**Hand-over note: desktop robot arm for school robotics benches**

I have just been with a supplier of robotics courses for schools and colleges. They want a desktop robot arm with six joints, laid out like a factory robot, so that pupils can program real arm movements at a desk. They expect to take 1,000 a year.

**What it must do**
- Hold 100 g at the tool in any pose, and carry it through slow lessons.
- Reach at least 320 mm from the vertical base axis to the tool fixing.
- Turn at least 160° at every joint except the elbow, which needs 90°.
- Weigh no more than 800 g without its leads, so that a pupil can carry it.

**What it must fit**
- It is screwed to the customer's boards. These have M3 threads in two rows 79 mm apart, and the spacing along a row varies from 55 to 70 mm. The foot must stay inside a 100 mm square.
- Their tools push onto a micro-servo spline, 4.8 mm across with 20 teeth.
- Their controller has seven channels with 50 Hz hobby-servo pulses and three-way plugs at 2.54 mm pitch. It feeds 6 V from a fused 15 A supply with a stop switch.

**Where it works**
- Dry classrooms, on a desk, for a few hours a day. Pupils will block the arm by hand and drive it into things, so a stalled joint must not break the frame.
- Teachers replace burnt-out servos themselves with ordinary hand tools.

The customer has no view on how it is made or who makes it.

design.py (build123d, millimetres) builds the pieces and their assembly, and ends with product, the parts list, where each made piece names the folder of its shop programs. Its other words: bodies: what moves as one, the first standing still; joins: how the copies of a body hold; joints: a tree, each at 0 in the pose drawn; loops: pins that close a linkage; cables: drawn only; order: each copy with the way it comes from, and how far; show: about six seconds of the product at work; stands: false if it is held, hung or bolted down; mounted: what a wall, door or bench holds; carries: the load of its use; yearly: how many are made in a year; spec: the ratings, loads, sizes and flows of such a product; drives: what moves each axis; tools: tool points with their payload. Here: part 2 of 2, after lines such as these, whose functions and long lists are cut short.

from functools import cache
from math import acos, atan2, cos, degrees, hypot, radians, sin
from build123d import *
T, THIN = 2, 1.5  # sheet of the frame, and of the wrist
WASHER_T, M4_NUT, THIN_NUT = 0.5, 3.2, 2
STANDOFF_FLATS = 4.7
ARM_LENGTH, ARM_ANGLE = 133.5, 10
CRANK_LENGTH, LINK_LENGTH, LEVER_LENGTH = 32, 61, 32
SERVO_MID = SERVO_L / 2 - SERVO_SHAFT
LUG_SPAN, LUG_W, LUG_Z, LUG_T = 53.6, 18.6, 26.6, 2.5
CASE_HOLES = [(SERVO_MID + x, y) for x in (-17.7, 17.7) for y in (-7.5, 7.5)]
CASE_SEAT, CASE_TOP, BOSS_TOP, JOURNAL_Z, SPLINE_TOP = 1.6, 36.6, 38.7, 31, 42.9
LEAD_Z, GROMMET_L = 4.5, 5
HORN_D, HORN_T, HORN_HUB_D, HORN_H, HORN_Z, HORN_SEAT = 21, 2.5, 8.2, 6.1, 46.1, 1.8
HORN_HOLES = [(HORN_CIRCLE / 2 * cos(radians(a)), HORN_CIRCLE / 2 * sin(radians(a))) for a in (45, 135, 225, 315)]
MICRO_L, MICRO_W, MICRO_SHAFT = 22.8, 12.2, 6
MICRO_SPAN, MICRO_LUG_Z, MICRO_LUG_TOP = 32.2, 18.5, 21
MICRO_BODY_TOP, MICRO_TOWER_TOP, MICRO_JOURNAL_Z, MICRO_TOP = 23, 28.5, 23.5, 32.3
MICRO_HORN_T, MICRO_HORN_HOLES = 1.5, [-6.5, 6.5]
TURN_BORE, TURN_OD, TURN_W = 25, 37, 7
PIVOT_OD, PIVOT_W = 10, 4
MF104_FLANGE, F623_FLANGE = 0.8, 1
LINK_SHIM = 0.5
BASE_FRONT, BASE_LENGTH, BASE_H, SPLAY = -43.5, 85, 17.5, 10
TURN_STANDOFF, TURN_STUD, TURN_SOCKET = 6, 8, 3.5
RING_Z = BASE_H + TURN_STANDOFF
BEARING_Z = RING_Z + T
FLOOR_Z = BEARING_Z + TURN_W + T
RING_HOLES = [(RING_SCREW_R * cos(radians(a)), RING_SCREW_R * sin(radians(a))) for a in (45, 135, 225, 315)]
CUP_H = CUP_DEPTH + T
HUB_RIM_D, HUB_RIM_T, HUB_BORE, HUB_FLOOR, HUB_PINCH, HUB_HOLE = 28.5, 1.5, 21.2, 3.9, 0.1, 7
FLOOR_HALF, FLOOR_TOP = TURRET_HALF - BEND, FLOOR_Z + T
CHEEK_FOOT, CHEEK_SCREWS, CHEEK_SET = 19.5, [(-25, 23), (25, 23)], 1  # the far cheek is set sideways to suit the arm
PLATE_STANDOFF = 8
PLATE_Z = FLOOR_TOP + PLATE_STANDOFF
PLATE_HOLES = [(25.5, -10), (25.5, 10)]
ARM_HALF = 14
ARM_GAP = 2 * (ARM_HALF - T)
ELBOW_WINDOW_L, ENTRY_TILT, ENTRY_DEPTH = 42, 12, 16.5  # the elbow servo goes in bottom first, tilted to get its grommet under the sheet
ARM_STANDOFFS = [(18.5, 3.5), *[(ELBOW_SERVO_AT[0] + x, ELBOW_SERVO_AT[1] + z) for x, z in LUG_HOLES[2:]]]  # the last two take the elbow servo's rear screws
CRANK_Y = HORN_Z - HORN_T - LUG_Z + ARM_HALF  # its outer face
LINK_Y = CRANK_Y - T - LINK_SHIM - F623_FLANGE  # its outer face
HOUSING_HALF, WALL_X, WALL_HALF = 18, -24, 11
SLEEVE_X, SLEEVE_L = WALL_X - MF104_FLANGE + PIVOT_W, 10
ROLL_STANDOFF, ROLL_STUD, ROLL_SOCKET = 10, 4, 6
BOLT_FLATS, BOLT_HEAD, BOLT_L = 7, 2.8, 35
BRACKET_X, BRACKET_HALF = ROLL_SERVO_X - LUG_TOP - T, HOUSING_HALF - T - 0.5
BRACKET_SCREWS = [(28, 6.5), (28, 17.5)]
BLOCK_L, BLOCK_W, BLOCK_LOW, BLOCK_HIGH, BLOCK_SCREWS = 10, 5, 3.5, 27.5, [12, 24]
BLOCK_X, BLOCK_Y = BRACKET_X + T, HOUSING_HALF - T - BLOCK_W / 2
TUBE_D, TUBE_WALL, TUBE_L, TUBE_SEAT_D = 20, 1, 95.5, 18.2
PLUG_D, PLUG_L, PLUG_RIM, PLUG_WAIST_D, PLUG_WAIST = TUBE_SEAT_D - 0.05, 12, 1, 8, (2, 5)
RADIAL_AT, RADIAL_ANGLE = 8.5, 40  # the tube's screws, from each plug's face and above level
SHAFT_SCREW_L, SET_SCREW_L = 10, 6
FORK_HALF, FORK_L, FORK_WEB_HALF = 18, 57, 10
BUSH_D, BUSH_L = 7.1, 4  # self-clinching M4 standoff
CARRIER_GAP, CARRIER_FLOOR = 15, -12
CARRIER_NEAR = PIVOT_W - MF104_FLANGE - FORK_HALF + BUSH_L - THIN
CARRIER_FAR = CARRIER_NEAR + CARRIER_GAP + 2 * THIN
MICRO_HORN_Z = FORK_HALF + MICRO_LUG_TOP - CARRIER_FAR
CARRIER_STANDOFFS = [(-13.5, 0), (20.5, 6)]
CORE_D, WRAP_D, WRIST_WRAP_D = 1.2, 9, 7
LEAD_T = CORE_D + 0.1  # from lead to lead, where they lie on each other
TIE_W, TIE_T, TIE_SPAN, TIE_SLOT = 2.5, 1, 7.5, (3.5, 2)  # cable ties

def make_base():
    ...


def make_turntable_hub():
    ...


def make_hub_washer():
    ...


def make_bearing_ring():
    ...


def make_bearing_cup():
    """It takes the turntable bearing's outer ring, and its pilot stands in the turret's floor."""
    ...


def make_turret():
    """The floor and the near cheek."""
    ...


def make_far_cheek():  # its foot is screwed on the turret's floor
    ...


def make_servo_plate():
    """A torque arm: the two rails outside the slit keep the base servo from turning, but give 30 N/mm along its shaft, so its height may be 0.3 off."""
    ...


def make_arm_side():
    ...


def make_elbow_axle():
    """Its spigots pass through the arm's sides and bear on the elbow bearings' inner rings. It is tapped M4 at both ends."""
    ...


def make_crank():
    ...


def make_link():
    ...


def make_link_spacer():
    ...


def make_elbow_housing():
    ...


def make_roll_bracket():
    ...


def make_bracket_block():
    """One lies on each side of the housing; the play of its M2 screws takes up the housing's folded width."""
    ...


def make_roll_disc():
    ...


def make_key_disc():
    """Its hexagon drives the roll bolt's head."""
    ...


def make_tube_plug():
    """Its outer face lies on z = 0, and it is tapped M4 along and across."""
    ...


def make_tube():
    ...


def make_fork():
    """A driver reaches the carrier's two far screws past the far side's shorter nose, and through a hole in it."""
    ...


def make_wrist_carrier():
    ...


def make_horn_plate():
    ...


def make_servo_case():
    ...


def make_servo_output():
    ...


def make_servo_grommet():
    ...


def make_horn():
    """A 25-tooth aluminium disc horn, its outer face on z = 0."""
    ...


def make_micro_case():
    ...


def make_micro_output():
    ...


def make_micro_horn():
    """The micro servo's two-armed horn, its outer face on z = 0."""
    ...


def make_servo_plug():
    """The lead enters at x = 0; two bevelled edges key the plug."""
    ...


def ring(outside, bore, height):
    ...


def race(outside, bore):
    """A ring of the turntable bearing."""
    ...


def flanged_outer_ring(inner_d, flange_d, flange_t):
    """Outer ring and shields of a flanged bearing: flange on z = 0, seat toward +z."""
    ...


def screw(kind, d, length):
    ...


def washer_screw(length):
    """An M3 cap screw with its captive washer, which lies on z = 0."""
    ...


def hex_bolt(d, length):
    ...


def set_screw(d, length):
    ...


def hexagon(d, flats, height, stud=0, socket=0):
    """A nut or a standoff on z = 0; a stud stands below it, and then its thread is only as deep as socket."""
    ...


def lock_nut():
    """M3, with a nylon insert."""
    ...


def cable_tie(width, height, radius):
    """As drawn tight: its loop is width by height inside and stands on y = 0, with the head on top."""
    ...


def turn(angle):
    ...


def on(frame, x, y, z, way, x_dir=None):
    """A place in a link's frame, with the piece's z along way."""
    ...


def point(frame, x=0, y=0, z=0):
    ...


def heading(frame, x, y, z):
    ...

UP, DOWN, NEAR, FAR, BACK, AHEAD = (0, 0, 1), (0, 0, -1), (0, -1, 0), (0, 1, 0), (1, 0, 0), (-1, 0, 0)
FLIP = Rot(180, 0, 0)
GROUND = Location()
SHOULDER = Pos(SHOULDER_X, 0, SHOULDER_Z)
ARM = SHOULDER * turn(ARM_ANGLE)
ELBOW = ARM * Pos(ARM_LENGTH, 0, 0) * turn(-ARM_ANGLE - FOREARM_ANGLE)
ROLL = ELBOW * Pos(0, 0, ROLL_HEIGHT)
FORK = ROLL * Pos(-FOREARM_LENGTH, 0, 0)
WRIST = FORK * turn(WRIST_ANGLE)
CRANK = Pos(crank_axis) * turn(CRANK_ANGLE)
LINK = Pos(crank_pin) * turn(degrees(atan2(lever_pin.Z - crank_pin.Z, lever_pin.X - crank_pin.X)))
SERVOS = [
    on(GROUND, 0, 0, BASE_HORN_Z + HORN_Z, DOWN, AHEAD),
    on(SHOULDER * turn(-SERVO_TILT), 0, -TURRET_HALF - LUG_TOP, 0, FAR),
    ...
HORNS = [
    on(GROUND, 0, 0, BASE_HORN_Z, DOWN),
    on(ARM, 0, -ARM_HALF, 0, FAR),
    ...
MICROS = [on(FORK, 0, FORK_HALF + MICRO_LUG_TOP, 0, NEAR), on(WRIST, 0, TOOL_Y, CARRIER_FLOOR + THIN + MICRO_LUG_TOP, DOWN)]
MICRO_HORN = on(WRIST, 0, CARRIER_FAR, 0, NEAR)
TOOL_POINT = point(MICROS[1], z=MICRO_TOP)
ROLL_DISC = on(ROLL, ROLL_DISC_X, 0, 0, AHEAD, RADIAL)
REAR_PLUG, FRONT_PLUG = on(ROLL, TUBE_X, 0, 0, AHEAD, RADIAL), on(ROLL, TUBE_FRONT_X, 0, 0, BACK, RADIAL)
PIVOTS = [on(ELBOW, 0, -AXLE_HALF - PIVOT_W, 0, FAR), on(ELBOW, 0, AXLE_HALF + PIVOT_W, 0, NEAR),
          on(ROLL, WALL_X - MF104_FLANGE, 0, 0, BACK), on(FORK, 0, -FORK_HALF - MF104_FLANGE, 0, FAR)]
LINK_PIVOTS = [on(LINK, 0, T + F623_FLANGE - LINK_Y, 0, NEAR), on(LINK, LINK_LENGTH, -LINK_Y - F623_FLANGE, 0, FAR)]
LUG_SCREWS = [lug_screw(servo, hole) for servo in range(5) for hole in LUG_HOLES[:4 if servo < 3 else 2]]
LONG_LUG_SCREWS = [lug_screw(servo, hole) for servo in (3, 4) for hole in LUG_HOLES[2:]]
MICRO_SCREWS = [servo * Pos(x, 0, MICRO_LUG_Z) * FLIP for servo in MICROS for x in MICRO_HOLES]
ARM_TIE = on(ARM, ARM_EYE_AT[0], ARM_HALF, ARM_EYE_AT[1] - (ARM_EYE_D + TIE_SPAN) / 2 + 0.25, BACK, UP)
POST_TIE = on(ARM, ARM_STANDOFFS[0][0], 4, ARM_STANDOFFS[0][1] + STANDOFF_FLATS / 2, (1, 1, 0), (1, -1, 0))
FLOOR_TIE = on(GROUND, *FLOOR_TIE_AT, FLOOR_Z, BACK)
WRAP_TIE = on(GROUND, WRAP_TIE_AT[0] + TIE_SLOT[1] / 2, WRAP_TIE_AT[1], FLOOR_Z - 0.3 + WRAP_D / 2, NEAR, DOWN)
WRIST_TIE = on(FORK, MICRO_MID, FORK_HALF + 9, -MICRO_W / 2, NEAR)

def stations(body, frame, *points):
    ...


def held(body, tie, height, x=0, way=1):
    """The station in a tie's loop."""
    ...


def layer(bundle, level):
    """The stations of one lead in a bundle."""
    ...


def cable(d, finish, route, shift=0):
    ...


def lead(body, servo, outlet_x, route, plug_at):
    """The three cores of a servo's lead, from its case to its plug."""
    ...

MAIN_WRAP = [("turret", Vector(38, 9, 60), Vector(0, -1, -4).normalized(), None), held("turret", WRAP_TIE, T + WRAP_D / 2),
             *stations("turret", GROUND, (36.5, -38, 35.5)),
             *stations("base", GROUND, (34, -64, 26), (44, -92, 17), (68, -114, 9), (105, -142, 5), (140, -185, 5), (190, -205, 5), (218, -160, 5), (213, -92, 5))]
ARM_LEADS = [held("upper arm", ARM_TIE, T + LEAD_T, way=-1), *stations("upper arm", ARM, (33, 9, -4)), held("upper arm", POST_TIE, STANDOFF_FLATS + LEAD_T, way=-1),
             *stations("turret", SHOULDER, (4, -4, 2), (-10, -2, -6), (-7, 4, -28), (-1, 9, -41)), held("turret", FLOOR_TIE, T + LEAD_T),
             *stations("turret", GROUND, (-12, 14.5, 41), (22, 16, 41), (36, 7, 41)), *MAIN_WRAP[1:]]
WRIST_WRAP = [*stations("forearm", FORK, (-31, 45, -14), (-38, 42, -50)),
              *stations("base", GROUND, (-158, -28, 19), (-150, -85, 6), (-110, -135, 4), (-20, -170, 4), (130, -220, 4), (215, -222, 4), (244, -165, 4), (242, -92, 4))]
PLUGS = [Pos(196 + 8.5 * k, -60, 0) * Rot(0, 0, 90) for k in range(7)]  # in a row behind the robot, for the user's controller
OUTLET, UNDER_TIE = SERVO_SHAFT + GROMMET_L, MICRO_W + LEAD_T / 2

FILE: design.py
LEADS = [
    lead("turret", SERVOS[0], OUTLET, [*stations("turret", GROUND, (27, 3, 72), (36, 7, 68)), *layer(MAIN_WRAP, -1.5)], PLUGS[0]),
    lead("turret", SERVOS[1], OUTLET, [*stations("turret", GROUND, (-52, -63, 102), (-36, -62, 99), (-29, -58, 96.5), (-18, -50, 92), (0, -44, 84), (12, -44, 74), (12, -49, 53),
                                                 (18, -54, 35)), *layer(MAIN_WRAP, 2.5)[3:]], PLUGS[1]),
    lead("turret", SERVOS[2], OUTLET, [*stations("turret", GROUND, (-56, 63, 97), (-49, 69, 90), (-37, 66, 78), (-17, 62, 60), (5, 48, 56), (26, 32, 60), (37, 19, 65)),
                                       *layer(MAIN_WRAP, 1.5)], PLUGS[2]),
    lead("upper arm", SERVOS[3], OUTLET, layer(ARM_LEADS, -0.5), PLUGS[3]),
    # The roll servo's lead is straightest with the elbow folded, and bows as it opens.
    lead("elbow housing", SERVOS[4], OUTLET, [*stations("elbow housing", ELBOW, (42, 0, -5.5), (30, 1, -11)), *stations("upper arm", ARM, (88, 8, -15), (66, 9, -10)),
                                              *layer(ARM_LEADS, 0.5)], PLUGS[4]),
    lead("forearm", MICROS[0], MICRO_SHAFT, [*stations("forearm", FORK, (-14, 28.5, 3), (-11, 21.5, 9), (-4, 20.5, 9)), held("forearm", WRIST_TIE, UNDER_TIE, -5.5, -1),
                                             *stations("forearm", FORK, (-4, 43, 6)), *layer(WRIST_WRAP, -0.5)], PLUGS[5]),
    # The tool's lead loops over the fork's far side, with slack for the pitch
    lead("wrist", MICROS[1], MICRO_SHAFT, [*stations("wrist", WRIST, (-17, -1, 7)), *stations("forearm", FORK, (-20, 10, 5), (-6.5, 13, 10.5), (4, 17, 14.5), (9, 21.5, 9)),
                                           held("forearm", WRIST_TIE, UNDER_TIE, 3, -1), *stations("forearm", FORK, (0, 45, 6)), *layer(WRIST_WRAP, 0.5)], PLUGS[6]),
]
SPIRAL_WRAPS = [cable(WRAP_D, "clear", MAIN_WRAP), cable(WRIST_WRAP_D, "clear", WRIST_WRAP)]


if __name__ == "__main__":
    assembly = Compound(children=[
        GROUND * make_base(),  # Base-1
        Pos(0, 0, BEARING_Z + HUB_PINCH) * make_turntable_hub(),  # Turntable hub-1
        Pos(0, 0, RING_Z) * make_hub_washer(),  # Hub washer-1
        Pos(0, 0, RING_Z) * make_bearing_ring(),  # Bearing ring-1
        Pos(0, 0, FLOOR_Z - CUP_H) * make_bearing_cup(),  # Bearing cup-1
        GROUND * make_turret(),  # Turret-1
        GROUND * make_far_cheek(),  # Far cheek-1
        Pos(0, 0, PLATE_Z) * make_servo_plate(),  # Servo plate-1
        *[on(ARM, 0, y, 0, NEAR) * make_arm_side() for y in (T - ARM_HALF, ARM_HALF)],  # Arm side
        on(ARM, ARM_LENGTH, 0, 0, FAR) * make_elbow_axle(),  # Elbow axle-1
        on(CRANK, 0, T - CRANK_Y, 0, NEAR) * make_crank(),  # Crank-1
        on(LINK, 0, T - LINK_Y, 0, NEAR) * make_link(),  # Link-1
        on(ELBOW, LEVER_LENGTH, -HOUSING_HALF, 0, NEAR) * make_link_spacer(),  # Link spacer-1
        ELBOW * make_elbow_housing(),  # Elbow housing-1
        on(ELBOW, BRACKET_X, 0, 0, BACK) * make_roll_bracket(),  # Roll bracket-1
        *[ELBOW * Pos(BLOCK_X, side * BLOCK_Y, 0) * make_bracket_block() for side in (-1, 1)],  # Bracket block
        ROLL_DISC * make_roll_disc(),  # Roll disc-1
        ROLL_DISC * FLIP * make_key_disc(),  # Key disc-1
        *[end * make_tube_plug() for end in (REAR_PLUG, FRONT_PLUG)],  # Tube plug
        REAR_PLUG * Pos(0, 0, PLUG_RIM) * make_tube(),  # Tube-1
        FORK * make_fork(),  # Fork-1
        WRIST * make_wrist_carrier(),  # Wrist carrier-1
        MICRO_HORN * make_horn_plate(),  # Horn plate-1
        *[servo * make_servo_case() for servo in SERVOS],  # Servo case
        *[horn * Pos(0, 0, -HORN_Z) * make_servo_output() for horn in HORNS],  # Servo output
        *[servo * make_servo_grommet() for servo in SERVOS],  # Servo grommet
        *[servo * Pos(*hole, CASE_SEAT) * FLIP * screw("pan", 2, 20) for servo in SERVOS for hole in CASE_HOLES],  # Case screw
        *[horn * make_horn() for horn in HORNS],  # Horn
        *[horn * Pos(0, 0, -HORN_SEAT) * screw("button", 3, 6) for horn in HORNS],  # Spline screw
        *[servo * make_micro_case() for servo in MICROS],  # Micro case
        *[place * make_micro_output() for place in (MICRO_HORN * Pos(0, 0, -MICRO_HORN_Z), MICROS[1])],  # Micro output
        MICRO_HORN * make_micro_horn(),  # Micro horn-1
        MICRO_HORN * screw("pan", 2, 5),  # Micro spline screw-1
        Pos(0, 0, BEARING_Z) * race(28.8, TURN_BORE),  # Turntable inner ring-1
        Pos(0, 0, BEARING_Z) * race(TURN_OD, 29.3),  # Turntable outer ring-1
        *[place * ring(5.8, 4, PIVOT_W) for place in PIVOTS],  # Pivot inner ring
        *[place * flanged_outer_ring(5.8, 11.6, MF104_FLANGE) for place in PIVOTS],  # Pivot outer ring
        *[place * ring(5.2, 3, PIVOT_W) for place in LINK_PIVOTS],  # Link inner ring
        *[place * flanged_outer_ring(5.2, 11.5, F623_FLANGE) for place in LINK_PIVOTS],  # Link outer ring
        LINK_PIVOTS[0] * Pos(0, 0, PIVOT_W) * ring(5, 3.1, LINK_SHIM),  # Link shim-1
        *[on(GROUND, x, y, RING_Z, DOWN) * hexagon(3, STANDOFF_FLATS, TURN_STANDOFF, TURN_STUD, TURN_SOCKET) for x, y in HORN_HOLES],  # Turntable standoff
        *[Pos(x, y, FLOOR_TOP) * hexagon(3, STANDOFF_FLATS, PLATE_STANDOFF) for x, y in PLATE_HOLES],  # Plate standoff
        *[on(ARM, x, T - ARM_HALF, z, FAR) * hexagon(3, STANDOFF_FLATS, ARM_GAP) for x, z in ARM_STANDOFFS],  # Arm standoff
        *[HORNS[4] * Pos(x, y, 0) * hexagon(3, STANDOFF_FLATS, ROLL_STANDOFF, ROLL_STUD, ROLL_SOCKET) for x, y in HORN_HOLES],  # Roll standoff
        *[on(WRIST, x, CARRIER_NEAR + THIN, z, FAR) * hexagon(3, STANDOFF_FLATS, CARRIER_GAP) for x, z in CARRIER_STANDOFFS],  # Wrist standoff
        *[place * washer_screw(6) for place in LUG_SCREWS],  # Lug screw
        *[place * washer_screw(12) for place in LONG_LUG_SCREWS],  # Long lug screw
        *[on(GROUND, x, y, FLOOR_Z, DOWN) * washer_screw(6) for x, y in CHEEK_SCREWS],  # Cheek screw
        *[Pos(x, y, FLOOR_TOP) * screw("button", 3, 16) for x, y in RING_HOLES],  # Ring screw
        *[on(GROUND, x, y, RING_Z, DOWN) * hexagon(3, 5.5, 2.4) for x, y in RING_HOLES],  # Ring nut
        *[on(GROUND, x, y, BASE_H - T, DOWN) * screw("cap", 3, 5) for x, y in HORN_HOLES],  # Base screw
        *[on(GROUND, x, y, z, way) * screw("cap", 3, 5) for z, way in ((FLOOR_Z, DOWN), (PLATE_Z + T, UP)) for x, y in PLATE_HOLES],  # Plate screw
        *[horn * Pos(x, y, T) * screw("cap", 3, 5) for horn in HORNS[1:3] for x, y in HORN_HOLES],  # Horn screw
        *[on(ARM, x, way[1] * ARM_HALF, z, way) * screw("cap", 3, 6) for way, spots in ((NEAR, ARM_STANDOFFS[:1]), (FAR, ARM_STANDOFFS)) for x, z in spots],  # Arm screw
        *[HORNS[3] * Pos(x, y, -HORN_T - T) * FLIP * screw("button", 3, 4) for x, y in HORN_HOLES],  # Crank screw
        LINK_PIVOTS[0] * FLIP * screw("cap", 3, 8),  # Crank pin-1
        LINK_PIVOTS[1] * FLIP * screw("cap", 3, 18),  # Lever pin-1
        on(ELBOW, LEVER_LENGTH, T - HOUSING_HALF, 0, FAR) * lock_nut(),  # Lever nut-1
        *[place * FLIP * screw("cap", 4, 12) for place in PIVOTS[:2]],  # Elbow screw
        *[on(ELBOW, x, way[1] * HOUSING_HALF, z, way) * screw("cap", 3, 6) for way in (NEAR, FAR) for x, z in BRACKET_SCREWS],  # Bracket screw
        *[on(ELBOW, BLOCK_X + BLOCK_L, side * BLOCK_Y, z, BACK) * screw("pan", 2, 12) for side in (-1, 1) for z in BLOCK_SCREWS],  # Block screw
        *[ROLL_DISC * Pos(x, y, T) * screw("cap", 3, 8) for x, y in HORN_HOLES],  # Disc screw
        ROLL_DISC * FLIP * hex_bolt(4, BOLT_L),  # Roll bolt-1
        ROLL_DISC * Pos(0, 0, T) * hexagon(4, BOLT_FLATS, M4_NUT),  # Disc nut-1
        on(ROLL, SLEEVE_X, 0, 0, BACK) * ring(7, 4.1, SLEEVE_L),  # Roll sleeve-1
        *[place * FLIP * hexagon(4, BOLT_FLATS, THIN_NUT) for place in (PIVOTS[2], REAR_PLUG)],  # Roll nut
        on(REAR_PLUG, 2 + SHAFT_SCREW_L, 0, RADIAL_AT, BACK) * screw("cap", 4, SHAFT_SCREW_L),  # Shaft screw-1
        on(FRONT_PLUG, -2 - SET_SCREW_L, 0, RADIAL_AT, AHEAD) * set_screw(4, SET_SCREW_L),  # Set screw-1
        *[on(end, way[0] * TUBE_D / 2, 0, RADIAL_AT, way) * screw("cap", 4, 6) for end, way in ((REAR_PLUG, AHEAD), (FRONT_PLUG, BACK))],  # Tube screw
        on(FORK, FORK_L - THIN - WASHER_T, 0, 0, AHEAD) * screw("cap", 4, 20),  # Fork screw-1
        on(FORK, FORK_L - THIN, 0, 0, AHEAD) * ring(8, 4.3, WASHER_T),  # Lock washer-1
        *[place * hexagon(4, BOLT_FLATS, THIN_NUT) for place in (on(FORK, FORK_L, 0, 0, BACK), FRONT_PLUG * FLIP)],  # Fork nut
        PIVOTS[3] * FLIP * screw("cap", 4, 8),  # Wrist screw-1
        on(WRIST, 0, CARRIER_NEAR + THIN, 0, NEAR) * ring(BUSH_D, 4, BUSH_L),  # Wrist bush-1
        *[on(WRIST, x, y, z, way) * screw("button", 3, 5) for y, way in ((CARRIER_NEAR, NEAR), (CARRIER_FAR, FAR)) for x, z in CARRIER_STANDOFFS],  # Carrier screw
        *[MICRO_HORN * Pos(x, 0, -MICRO_HORN_T) * FLIP * screw("pan", 2, 3) for x in MICRO_HORN_HOLES],  # Micro horn screw
        *[place * screw("pan", 2, 8) for place in MICRO_SCREWS],  # Micro screw
        *[place * Pos(0, 0, MICRO_LUG_Z - MICRO_LUG_TOP - THIN) * FLIP * Rot(0, 0, 30) * hexagon(2, 4, 1.6) for place in MICRO_SCREWS],  # Micro nut
        *[place * make_servo_plug() for place in PLUGS],  # Servo plug
        *[place * cable_tie(TIE_SPAN, T + 2 * LEAD_T, 1.5) for place in (ARM_TIE, FLOOR_TIE)],  # Lead tie
        POST_TIE * cable_tie(10.5, STANDOFF_FLATS + 2 * LEAD_T, 2.5),  # Post tie-1
        WRAP_TIE * cable_tie(WRAP_D, WRAP_D + 2, WRAP_D / 2 - 0.1),  # Wrap tie-1
        WRIST_TIE * cable_tie(MICRO_L, MICRO_W + LEAD_T, 1.5),  # Wrist tie-1
    ])


def n(piece, *numbers):
    return [f"{piece}-{k}" for k in numbers]


def four(piece, group=1):
    """The names of a set of four copies: the first set, the second, and so on."""
    return n(piece, *range(4 * group - 3, 4 * group + 1))


def servo_body(k):
    return [f"Servo case-{k}", f"Servo grommet-{k}", *four("Case screw", k)]


def lug_screws(k):
    return four("Lug screw", k) if k < 4 else [*n("Lug screw", 2 * k + 5, 2 * k + 6), *n("Long lug screw", 2 * k - 7, 2 * k - 6)]


def made(folder, material="aluminium 5052-H32", finish="aluminium"):
    return {"folder": folder, "material": material, "finish": finish}


def thread(d, start, end, at=(0, 0), male=False):
    return {"male": male, "d": d, "pitch": {2: 0.4, 3: 0.5, 4: 0.7}[d], "from": [*at, start], "to": [*at, end]}


def standoff(length, grams, stud=0, socket=0):
    threads = [thread(3, length, length - socket), thread(3, 0, -stud, male=True)] if stud else [thread(3, length, 0)]
    kind = f"male-female, stud {stud}, thread {socket} deep" if stud else "female-female"
    return {"bought": f"brass hexagon standoff M3 x {length}, {kind}", "material": "brass", "finish": "brass", "grams": grams, "threads": threads}


def captive(length, grams):
    return {"bought": f"socket cap screw M3 x {length} with captive washer 6 x 0.5 (ISO 10644)", "material": "stainless steel 304", "finish": "stainless steel", "grams": grams,
            "threads": [thread(3, 0, WASHER_T - length, male=True)]}


def nylon_tie(length):
    return {"bought": f"cable tie {TIE_W} x {length}", "material": "PA6", "finish": "white plastic", "grams": 0.2}


def steel(name, grams):
    return {"bought": name, "material": "steel", "finish": "steel", "grams": grams}


def bright(name):
    return {"bought": name, "finish": "stainless steel"}


def put(copies, frame=GROUND, way=UP, travel=30):
    return {"put": copies if isinstance(copies, list) else [copies], "from": list(heading(frame, *way)), "travel": travel}


def servo_unit(k):
    return {"group": f"servo {k}", "steps": [{"put": [f"Servo case-{k}", f"Servo output-{k}", f"Servo grommet-{k}"]}, put(four("Case screw", k), SERVOS[k - 1], DOWN)]}


def tilted_in(k):
    """A servo that enters its window grommet first, slides home on the slant and is swung down on its lugs."""
    pivot = SERVOS[k - 1] * Pos(SERVO_MID - LUG_SPAN / 2 - 1, 0, LUG_Z - 2 * T)
    moves = [(0, 0, ENTRY_DEPTH), (GROMMET_L + 1, 0, 0), (0, 0, 30)]
    return {"put": [f"@servo {k}"], "turn": {"at": list(point(pivot)), "axis": list(heading(pivot, *NEAR)), "angle": ENTRY_TILT},
            "path": [list(heading(pivot * turn(ENTRY_TILT), *move)) for move in moves]}


def tie_on(copy):
    return {"put": [copy], "in_place": "tied"}


def bearing(name, k):
    return [f"{name} outer ring-{k}", f"{name} inner ring-{k}"]


def hinge(name, parent, child, at, axis, travel=None):
    return {"name": name, "type": "hinge", "on": parent, "moves": child, "at": list(at), "axis": list(axis), **({"range": travel} if travel else {})}


SERVO = "servo MG996R, 6 V, 1.08 N m, 2.5 A stalled"
MICRO = "micro servo MG90S, 6 V, 0.22 N m, 0.7 A stalled"
MF104, F623 = "flanged ball bearing MF104ZZ 4 x 10 x 4", "flanged ball bearing F623ZZ 3 x 10 x 4"
# Peak is the stall torque at 6 V; rated is stall over 2.5.
SERVO_DRIVE = {"rated": 0.43, "peak": 1.08, "speed": 429, "brake": False}
TWIN_DRIVE = {**SERVO_DRIVE, "rated": 2 * SERVO_DRIVE["rated"], "peak": 2 * SERVO_DRIVE["peak"]}
ELBOW_DRIVE = {"rated": 0.33, "peak": 0.83, "speed": 335, "brake": False}  # the four-bar gears 0.77 folded to 1.28 open; each figure is the worst
MICRO_DRIVE = {"rated": 0.088, "peak": 0.22, "speed": 750, "brake": False}
STALLED = {"base turn": SERVO_DRIVE, "shoulder": TWIN_DRIVE, "elbow crank": SERVO_DRIVE, "forearm roll": SERVO_DRIVE}  # a servo gives way to more than this
TIES = [["Lead tie-1", "Arm side-2", "linked"], ["Lead tie-2", "Turret-1", "linked"], ["Wrap tie-1", "Turret-1", "linked"],  # through holes in the sheet
        ["Post tie-1", "Arm standoff-1", "tie"], ["Wrist tie-1", "Micro case-1", "tie"]]

product = {
    "name": "Seven-servo desktop robot arm",
    "yearly": 1000,
    "pieces": {
        "Base": made("base"),
        "Turntable hub": made("turntable_hub", "aluminium 6061-T6"),
        "Hub washer": made("hub_washer"),
        "Bearing ring": made("bearing_ring"),
        "Bearing cup": made("bearing_cup", "aluminium 6061-T6"),
        "Turret": made("turret"),
        "Far cheek": made("far_cheek"),
        "Servo plate": made("servo_plate"),
        "Arm side": made("arm_side"),
        "Elbow axle": made("elbow_axle", "aluminium 6061-T6"),
        "Crank": made("crank"),
        "Link": made("link"),
        "Link spacer": made("link_spacer", "brass C360", "brass"),
        "Elbow housing": made("elbow_housing"),
        "Roll bracket": made("roll_bracket"),
        "Bracket block": made("bracket_block", "aluminium 6061-T6"),
        "Roll disc": made("roll_disc"),
        "Key disc": made("key_disc"),
        "Tube plug": made("tube_plug", "aluminium 6061-T6"),
        "Tube": made("tube", "aluminium 6063-T6", "polished aluminium"),
        "Fork": made("fork"),
        "Wrist carrier": made("wrist_carrier"),
        "Horn plate": made("horn_plate"),
        "Servo case": {"bought": SERVO, "material": "PA6-GF30", "finish": "black plastic", "grams": 50.2, "threads": [thread(2, CASE_SEAT, 28, at) for at in CASE_HOLES]},
        "Servo output": {"bought": SERVO, "material": "brass", "finish": "brass", "grams": 2, "threads": [thread(3, SPLINE_TOP, SPLINE_TOP - 7)]},
        "Servo grommet": {"bought": SERVO, "material": "rubber", "finish": "black rubber", "grams": 0.2},
        "Case screw": bright("ISO7045 M2x20"),  # comes in the servo, and cuts its own thread
        "Horn": {"bought": "servo disc horn, 25-tooth spline", "material": "aluminium", "finish": "aluminium", "grams": 2.2,  # as sold, its threads are 2.5 long: 0.5 N m at most
                 "threads": [thread(3, 0, -HORN_T, at) for at in HORN_HOLES]},
        "Spline screw": {"bought": "ISO7380 M3x6", "finish": "blackened steel"},
        "Micro case": {"bought": MICRO, "material": "ABS", "finish": "black plastic", "grams": 12.4},
        "Micro output": {"bought": MICRO, "material": "aluminium", "finish": "aluminium", "grams": 1, "threads": [thread(2, MICRO_TOP, MICRO_TOP - 5)]},
        "Micro horn": {"bought": "micro servo horn, 20-tooth spline", "material": "PA6", "finish": "white plastic", "grams": 0.3},
        "Servo plug": {"bought": "JR servo plug, three ways, 2.54 pitch, 3 A", "material": "PA6", "finish": "black plastic", "grams": 0.5},
        "Turntable inner ring": {"bought": "BEARING 6805"},
        "Turntable outer ring": {"bought": "BEARING 6805"},
        "Pivot inner ring": steel(MF104, 0.4),
        "Pivot outer ring": steel(MF104, 1.1),
        "Link inner ring": steel(F623, 0.4),
        "Link outer ring": steel(F623, 1.4),
        "Link shim": steel("shim washer 3 x 5 x 0.5", 0.05),
        "Turntable standoff": standoff(TURN_STANDOFF, 1.1, TURN_STUD, TURN_SOCKET),
        "Plate standoff": standoff(PLATE_STANDOFF, 0.9),
        "Arm standoff": standoff(ARM_GAP, 2.8),
        "Roll standoff": standoff(ROLL_STANDOFF, 1.5, ROLL_STUD, ROLL_SOCKET),
        "Wrist standoff": standoff(CARRIER_GAP, 1.7),
        "Roll sleeve": {"bought": f"round aluminium spacer 4.1 x 7 x {SLEEVE_L}", "material": "aluminium", "finish": "aluminium", "grams": 0.7},
        # Every metal thread but the lever pin's gets removable thread lock.
        "Lug screw": captive(6, 0.8),
        "Long lug screw": captive(12, 1.1),
        "Cheek screw": captive(6, 0.8),
        "Ring screw": bright("ISO7380 M3x16"),
        "Ring nut": bright("ISO4032 M3"),  # 0.2 N m, which the ring's ears bear
        "Base screw": bright("ISO4762 M3x5"),
        "Plate screw": bright("ISO4762 M3x5"),
        "Horn screw": bright("ISO4762 M3x5"),
        "Arm screw": bright("ISO4762 M3x6"),
        "Crank screw": {"bought": "ISO7380 M3x4", "finish": "blackened steel"},
        "Crank pin": bright("ISO4762 M3x8"),  # four threads in the crank and no nut: 0.5 N m at most
        "Lever pin": bright("ISO4762 M3x18"),
        "Lever nut": bright("ISO10511 M3"),
        "Elbow screw": bright("ISO4762 M4x12"),
        "Bracket screw": bright("ISO4762 M3x6"),
        "Block screw": bright("ISO7045 M2x12"),
        "Disc screw": bright("ISO4762 M3x8"),
        # The tube's two necks are class 10.9 screws. Their nuts are tightened to 2.2 N m, which alone holds 1.6 N m against the roll servo's 1.08.
        "Roll bolt": {"bought": f"ISO4017 M4x{BOLT_L}", "finish": "zinc steel"},
        "Disc nut": bright("ISO4032 M4"),
        "Roll nut": bright("ISO4035 M4"),  # the first clamps the bearing on the sleeve, the second jams the plug
        "Fork screw": {"bought": "ISO4762 M4x20", "finish": "zinc steel"},
        "Lock washer": steel("serrated lock washer DIN 6798 A 4.3", 0.15),
        "Fork nut": bright("ISO4035 M4"),  # the first clamps the fork, the second jams the plug
        "Shaft screw": bright(f"ISO4762 M4x{SHAFT_SCREW_L}"),  # its tip locks the roll bolt in the rear plug
        "Set screw": bright(f"ISO4026 M4x{SET_SCREW_L}"),  # its tip locks the fork screw in the front plug
        "Tube screw": bright("ISO4762 M4x6"),  # its head clamps the tube to the plug
        "Wrist screw": bright("ISO4762 M4x8"),
        "Wrist bush": {"bought": f"STANDOFF M4x{BUSH_L}"},
        "Carrier screw": bright("ISO7380 M3x5"),
        "Micro spline screw": bright("ISO7045 M2x5"),
        "Micro horn screw": bright("ISO7045 M2x3"),
        "Micro screw": bright("ISO7045 M2x8"),
        "Micro nut": bright("ISO4032 M2"),
        "Lead tie": nylon_tie(60),
        "Post tie": nylon_tie(80),
        "Wrap tie": nylon_tie(100),
        "Wrist tie": nylon_tie(120),
    },
    "bodies": {
        "base": ["Base-1", "Turntable hub-1", "Hub washer-1", "Turntable inner ring-1", "Horn-1", "Servo output-1", "Spline screw-1",
                 *four("Turntable standoff"), *four("Base screw"), *n("Servo plug", *range(1, 8))],
        "turret": ["Turret-1", "Far cheek-1", *n("Cheek screw", 1, 2), "Bearing ring-1", "Bearing cup-1", "Turntable outer ring-1", "Servo plate-1", *four("Ring screw"),
                   *four("Ring nut"), *n("Plate standoff", 1, 2), *four("Plate screw"), "Lead tie-2", "Wrap tie-1",
                   *[c for k in (1, 2, 3) for c in (*servo_body(k), *lug_screws(k))]],
        "upper arm": [*n("Arm side", 1, 2), *n("Horn", 2, 3), *n("Servo output", 2, 3), *n("Spline screw", 2, 3), *four("Horn screw"), *four("Horn screw", 2),
                      *n("Arm standoff", 1, 2, 3), *four("Arm screw"), "Elbow axle-1", *n("Elbow screw", 1, 2), *n("Pivot inner ring", 1, 2), "Lead tie-1", "Post tie-1",
                      *servo_body(4), *lug_screws(4)],
        "crank": ["Crank-1", "Horn-4", "Servo output-4", "Spline screw-4", *four("Crank screw"), "Crank pin-1", "Link inner ring-1", "Link shim-1"],
        "link": ["Link-1", *n("Link outer ring", 1, 2)],
        "elbow housing": ["Elbow housing-1", "Roll bracket-1", *n("Bracket block", 1, 2), *four("Bracket screw"), *four("Block screw"), *n("Pivot outer ring", 1, 2, 3),
                          "Link spacer-1", "Lever pin-1", "Lever nut-1", "Link inner ring-2", *servo_body(5), *lug_screws(5)],
        "forearm": ["Tube-1", *n("Tube plug", 1, 2), *n("Tube screw", 1, 2), "Shaft screw-1", "Set screw-1", "Roll bolt-1", "Roll disc-1", "Key disc-1", "Disc nut-1",
                    "Roll sleeve-1", *n("Roll nut", 1, 2), *four("Disc screw"), *four("Roll standoff"), "Horn-5", "Servo output-5", "Spline screw-5", "Pivot inner ring-3",
                    "Fork-1", "Fork screw-1", "Lock washer-1", *n("Fork nut", 1, 2), "Pivot outer ring-4", "Micro case-1", *n("Micro screw", 1, 2), *n("Micro nut", 1, 2),
                    "Wrist tie-1"],
        "wrist": ["Wrist carrier-1", "Horn plate-1", "Micro horn-1", "Micro output-1", "Micro spline screw-1", *n("Micro horn screw", 1, 2), "Wrist screw-1", "Wrist bush-1",
                  "Pivot inner ring-4", *n("Wrist standoff", 1, 2), *four("Carrier screw"), "Micro case-2", *n("Micro screw", 3, 4), *n("Micro nut", 3, 4)],
        "tool": ["Micro output-2"],
    },
    "joins": [
        ["Turntable hub-1", "Turntable inner ring-1", "press"],
        ["Wrist bush-1", "Wrist carrier-1", "press"],
        # Retaining compound
        ["Elbow axle-1", "Arm side-1", "glue"],
        *[[f"Pivot outer ring-{k}", "Elbow housing-1", "glue"] for k in (1, 2, 3)],
        ["Pivot outer ring-4", "Fork-1", "glue"],
        *[[f"Link outer ring-{k}", "Link-1", "glue"] for k in (1, 2)],
        *TIES,
    ],
    "joints": [
        hinge("base turn", "base", "turret", (0, 0, BEARING_Z + TURN_W / 2), UP, [-90, 90]),
        hinge("shoulder", "turret", "upper arm", point(SHOULDER), NEAR, [-5, 175]),
        hinge("elbow", "upper arm", "elbow housing", point(ELBOW), FAR, [0, 105]),
        hinge("elbow crank", "upper arm", "crank", point(CRANK, y=-CRANK_Y), FAR),
        hinge("link pin", "crank", "link", point(LINK, y=T / 2 - LINK_Y), FAR),
        hinge("forearm roll", "elbow housing", "forearm", point(ROLL, WALL_X), heading(ROLL, *AHEAD), [-90, 90]),
        hinge("wrist pitch", "forearm", "wrist", point(FORK), FAR, [0, 180]),
        hinge("tool roll", "wrist", "tool", point(MICROS[1], z=MICRO_TOWER_TOP), heading(MICROS[1], *UP), [-90, 90]),
    ],
    "loops": [{"between": ["link", "elbow housing"], "at": list(point(LINK, LINK_LENGTH, T / 2 - LINK_Y)), "axis": list(FAR)}],

    "drives": [
        {"joint": "base turn", "by": ["Servo case-1", "Servo output-1"], **SERVO_DRIVE},
        {"joint": "shoulder", "by": ["Servo case-2", "Servo output-2"], **TWIN_DRIVE},  # servos 2 and 3 give half each, and only one is named
        {"joint": "elbow", "by": ["Servo case-4", "Servo output-4"], **ELBOW_DRIVE},
        {"joint": "forearm roll", "by": ["Servo case-5", "Servo output-5"], **SERVO_DRIVE},
        {"joint": "wrist pitch", "by": ["Micro case-1", "Micro output-1"], **MICRO_DRIVE},
        {"joint": "tool roll", "by": ["Micro case-2", "Micro output-2"], **MICRO_DRIVE},
    ],
    "tools": [{"on": "Micro output-2", "at": list(TOOL_POINT), "payload_kg": 0.1}],
    # Supply: one rail of 6 V, 15 A, from the user's fused supply through a latching stop switch and a servo controller, none of them part of the arm.
    # Each servo holds its own motor, driver board and potentiometer, and has no brake. Its lead has three cores of 0.3 mm2 (3 A):
    # brown ground, red 6 V, orange 50 Hz pulse. Each red core wants a 3 A fuse in the controller; the stop switch opens all seven.
    # Plug 1 base, 2 near shoulder, 3 far shoulder (pulse mirrored), 4 elbow, 5 roll: 2.5 A stalled each, in the main wrap.
    # The controller trims each pulse for its horn's seat on the spline, and that of plug 3 until both shoulder servos draw the same current.
    # Plug 6 wrist pitch, 7 tool roll: 0.7 A stalled each, in the wrist wrap. All stalled at once: 13.9 A.
    "cables": [*[core for cores in LEADS for core in cores], *SPIRAL_WRAPS],
    "order": [
        *[servo_unit(k) for k in range(1, 6)],
        {"group": "turntable", "steps": [
            {"put": bearing("Turntable", 1)},
            put("Turntable hub-1"),
            put("Horn-1"),
            put("Hub washer-1", way=DOWN),
            put(four("Turntable standoff"), way=DOWN)]},
        {"group": "crank", "steps": [
            {"put": ["Link-1"]},
            put(bearing("Link", 1), way=FAR),
            put(bearing("Link", 2), way=NEAR),
            put("Crank pin-1", way=FAR),
            put("Link shim-1", way=NEAR),
            put("Crank-1", way=NEAR),
            put("Horn-4", way=NEAR),
            put(four("Crank screw"), way=FAR)]},
        {"group": "near arm side", "steps": [
            {"put": ["Arm side-1"]},
            tilted_in(4),
            put([*n("Arm standoff", 1, 2, 3), "Elbow axle-1"], way=FAR),
            put([*lug_screws(4), "Arm screw-1"], way=NEAR)]},
        {"group": "far half", "steps": [
            {"put": ["Far cheek-1"]},
            put("@servo 3", way=FAR),
            put(lug_screws(3), way=FAR, travel=40),
            put("Horn-3", way=NEAR),
            put("Spline screw-3", way=NEAR),
            put("Arm side-2", way=NEAR),
            put(four("Horn screw", 2), way=NEAR)]},
        {"group": "turret", "steps": [
            {"put": ["Turret-1"]},
            put(n("Plate standoff", 1, 2)),
            put(n("Plate screw", 1, 2), way=DOWN),
            put("Bearing cup-1", way=DOWN),
            put(four("Ring screw")),
            put("@turntable", way=DOWN),
            put("Bearing ring-1", way=DOWN),
            put(four("Ring nut"), way=DOWN),
            put("Servo plate-1"),  # the base servo finds its place in the horn before it and its plate are screwed down
            put("@servo 1", travel=70),
            put("Spline screw-1", way=DOWN),
            put([*lug_screws(1), *n("Plate screw", 3, 4)], travel=60),
            put("@servo 2", way=NEAR),
            put(lug_screws(2), way=NEAR, travel=40),
            put("Horn-2", way=FAR),
            put("Spline screw-2", way=FAR),
            {"put": ["@near arm side"], "path": [[0, 1, 0], [0, 0, 60]]},
            put(four("Horn screw"), way=FAR),
            put("@far half", way=FAR, travel=40),  # the arm sets the far cheek's place, and the foot is screwed down last
            put(n("Arm screw", 2, 3, 4), way=FAR, travel=50),
            put(n("Cheek screw", 1, 2), way=DOWN),
            put("Base-1", way=DOWN),
            put(four("Base screw"), way=DOWN)]},
        {"group": "spindle", "steps": [
            {"put": ["Roll bolt-1"]},
            put("Key disc-1", ROLL, AHEAD, 45),
            put("Roll disc-1", ROLL, AHEAD, 45),
            put("Disc nut-1", ROLL, AHEAD, 45)]},
        {"group": "roll drive", "steps": [
            {"put": ["Roll bracket-1"]},
            put("@servo 5", ROLL, BACK, 40),
            put(lug_screws(5), ROLL, BACK, 50),
            put("Horn-5", ROLL, AHEAD),
            put("Spline screw-5", ROLL, AHEAD),
            put(four("Roll standoff"), ROLL, AHEAD),
            put("@spindle", ROLL, AHEAD),
            put(four("Disc screw"), ROLL, AHEAD, 45),
            put("Roll sleeve-1", ROLL, AHEAD, 45)]},
        {"group": "elbow", "steps": [
            {"put": ["Elbow housing-1"]},
            put(bearing("Pivot", 3), ROLL, AHEAD),
            put("@roll drive", ROLL, BACK, 90),
            put("Roll nut-1", ROLL, AHEAD),
            put(n("Bracket block", 1, 2), ROLL, BACK),
            put(n("Bracket screw", 1, 2), way=NEAR),
            put(n("Bracket screw", 3, 4), way=FAR),
            put(four("Block screw"), ROLL, BACK, 40),  # with the servo in line with the bearing
            put("Roll nut-2", ROLL, AHEAD),
            put("Tube plug-1", ROLL, AHEAD)]},
        {"group": "horn plate", "steps": [
            {"put": ["Horn plate-1"]},
            put("Micro horn-1", way=FAR),
            put(n("Micro horn screw", 1, 2), way=FAR)]},
        {"group": "carrier", "steps": [
            {"put": ["Wrist carrier-1"]},
            put("Wrist bush-1", way=FAR),
            put(["Micro case-2", "Micro output-2"], WRIST),
            put(n("Micro screw", 3, 4), WRIST),
            put(n("Micro nut", 3, 4), WRIST, DOWN),
            put(n("Wrist standoff", 1, 2), way=FAR),
            put(n("Carrier screw", 1, 2), way=NEAR)]},
        {"group": "forearm", "steps": [
            {"put": ["Fork-1"]},
            put("Lock washer-1", ROLL, AHEAD, 80),
            put("Fork screw-1", ROLL, AHEAD, 100),
            put("Fork nut-1", ROLL, BACK),
            put("Fork nut-2", ROLL, BACK),
            put("Tube plug-2", ROLL, BACK),
            put("Set screw-1", FRONT_PLUG, AHEAD),
            put("Tube-1", ROLL, BACK),
            put("Tube screw-2", FRONT_PLUG, BACK),
            put(["Micro case-1", "Micro output-1"], way=FAR),
            put(n("Micro screw", 1, 2), way=FAR),
            {"put": n("Micro nut", 1, 2), "path": [[0, -6, 0], list(heading(FORK, 0, 0, -30))]},
            {"put": ["@horn plate"], "path": [[0, -6, 0], list(heading(FORK, 0, 0, -30))]},
            put("Micro spline screw-1", way=NEAR),  # through the empty bearing seat
            {"put": ["@carrier"], "path": [[0, -0.8, 0], list(heading(WRIST, 0, 0, -40))]},
            {"put": n("Carrier screw", 3, 4), "path": [[0, 6, 0], list(heading(FORK, 0, 0, 30))]},
            put(bearing("Pivot", 4), way=NEAR),
            put("Wrist screw-1", way=NEAR)]},
        {"put": ["@turret"]},
        put("@elbow", ELBOW, UP, 60),  # its bearings follow, so it clears the axle by a millimetre a side
        put(bearing("Pivot", 1), way=NEAR),
        put("Elbow screw-1", way=NEAR),
        put(bearing("Pivot", 2), way=FAR),
        put("Elbow screw-2", way=FAR),
        put("Link spacer-1", way=NEAR),
        put("@crank", way=NEAR),
        put(["Spline screw-4", "Lever pin-1"], way=NEAR),
        put("Lever nut-1", way=FAR, travel=6),
        put("@forearm", ROLL, AHEAD),
        put("Tube screw-1", REAR_PLUG, AHEAD),
        put("Shaft screw-1", REAR_PLUG, BACK),
        *[tie_on(tie) for tie, *_ in TIES],
        put(n("Servo plug", *range(1, 8))),
    ],
    "show": [
        {"move": {"shoulder": 65, "elbow": 55, "wrist pitch": 40}, "seconds": 1.2},
        {"move": {"base turn": 50, "shoulder": 125, "elbow": 62, "wrist pitch": 45, "tool roll": 60}, "seconds": 1.2},
        {"move": {"base turn": 0, "shoulder": 80, "elbow": 90, "wrist pitch": 100, "forearm roll": 80}, "seconds": 1.2},
        {"move": {"base turn": -50, "shoulder": 125, "elbow": 62, "wrist pitch": 45, "forearm roll": -20, "tool roll": -60}, "seconds": 1.2},
        {"move": {"base turn": 0, "shoulder": 0, "elbow": 0, "wrist pitch": 0, "forearm roll": 0, "tool roll": 0}, "seconds": 1.5},
    ],
    "carries": [{"on": ["Micro output-2"], "newtons": 1}],
    "stands": False,
    "mounted": ["Base-1"],
    "spec": {"grams": 640, "volts": 6, "loads": [{"joint": joint, "newton_metres": drive["peak"]} for joint, drive in STALLED.items()]},
}
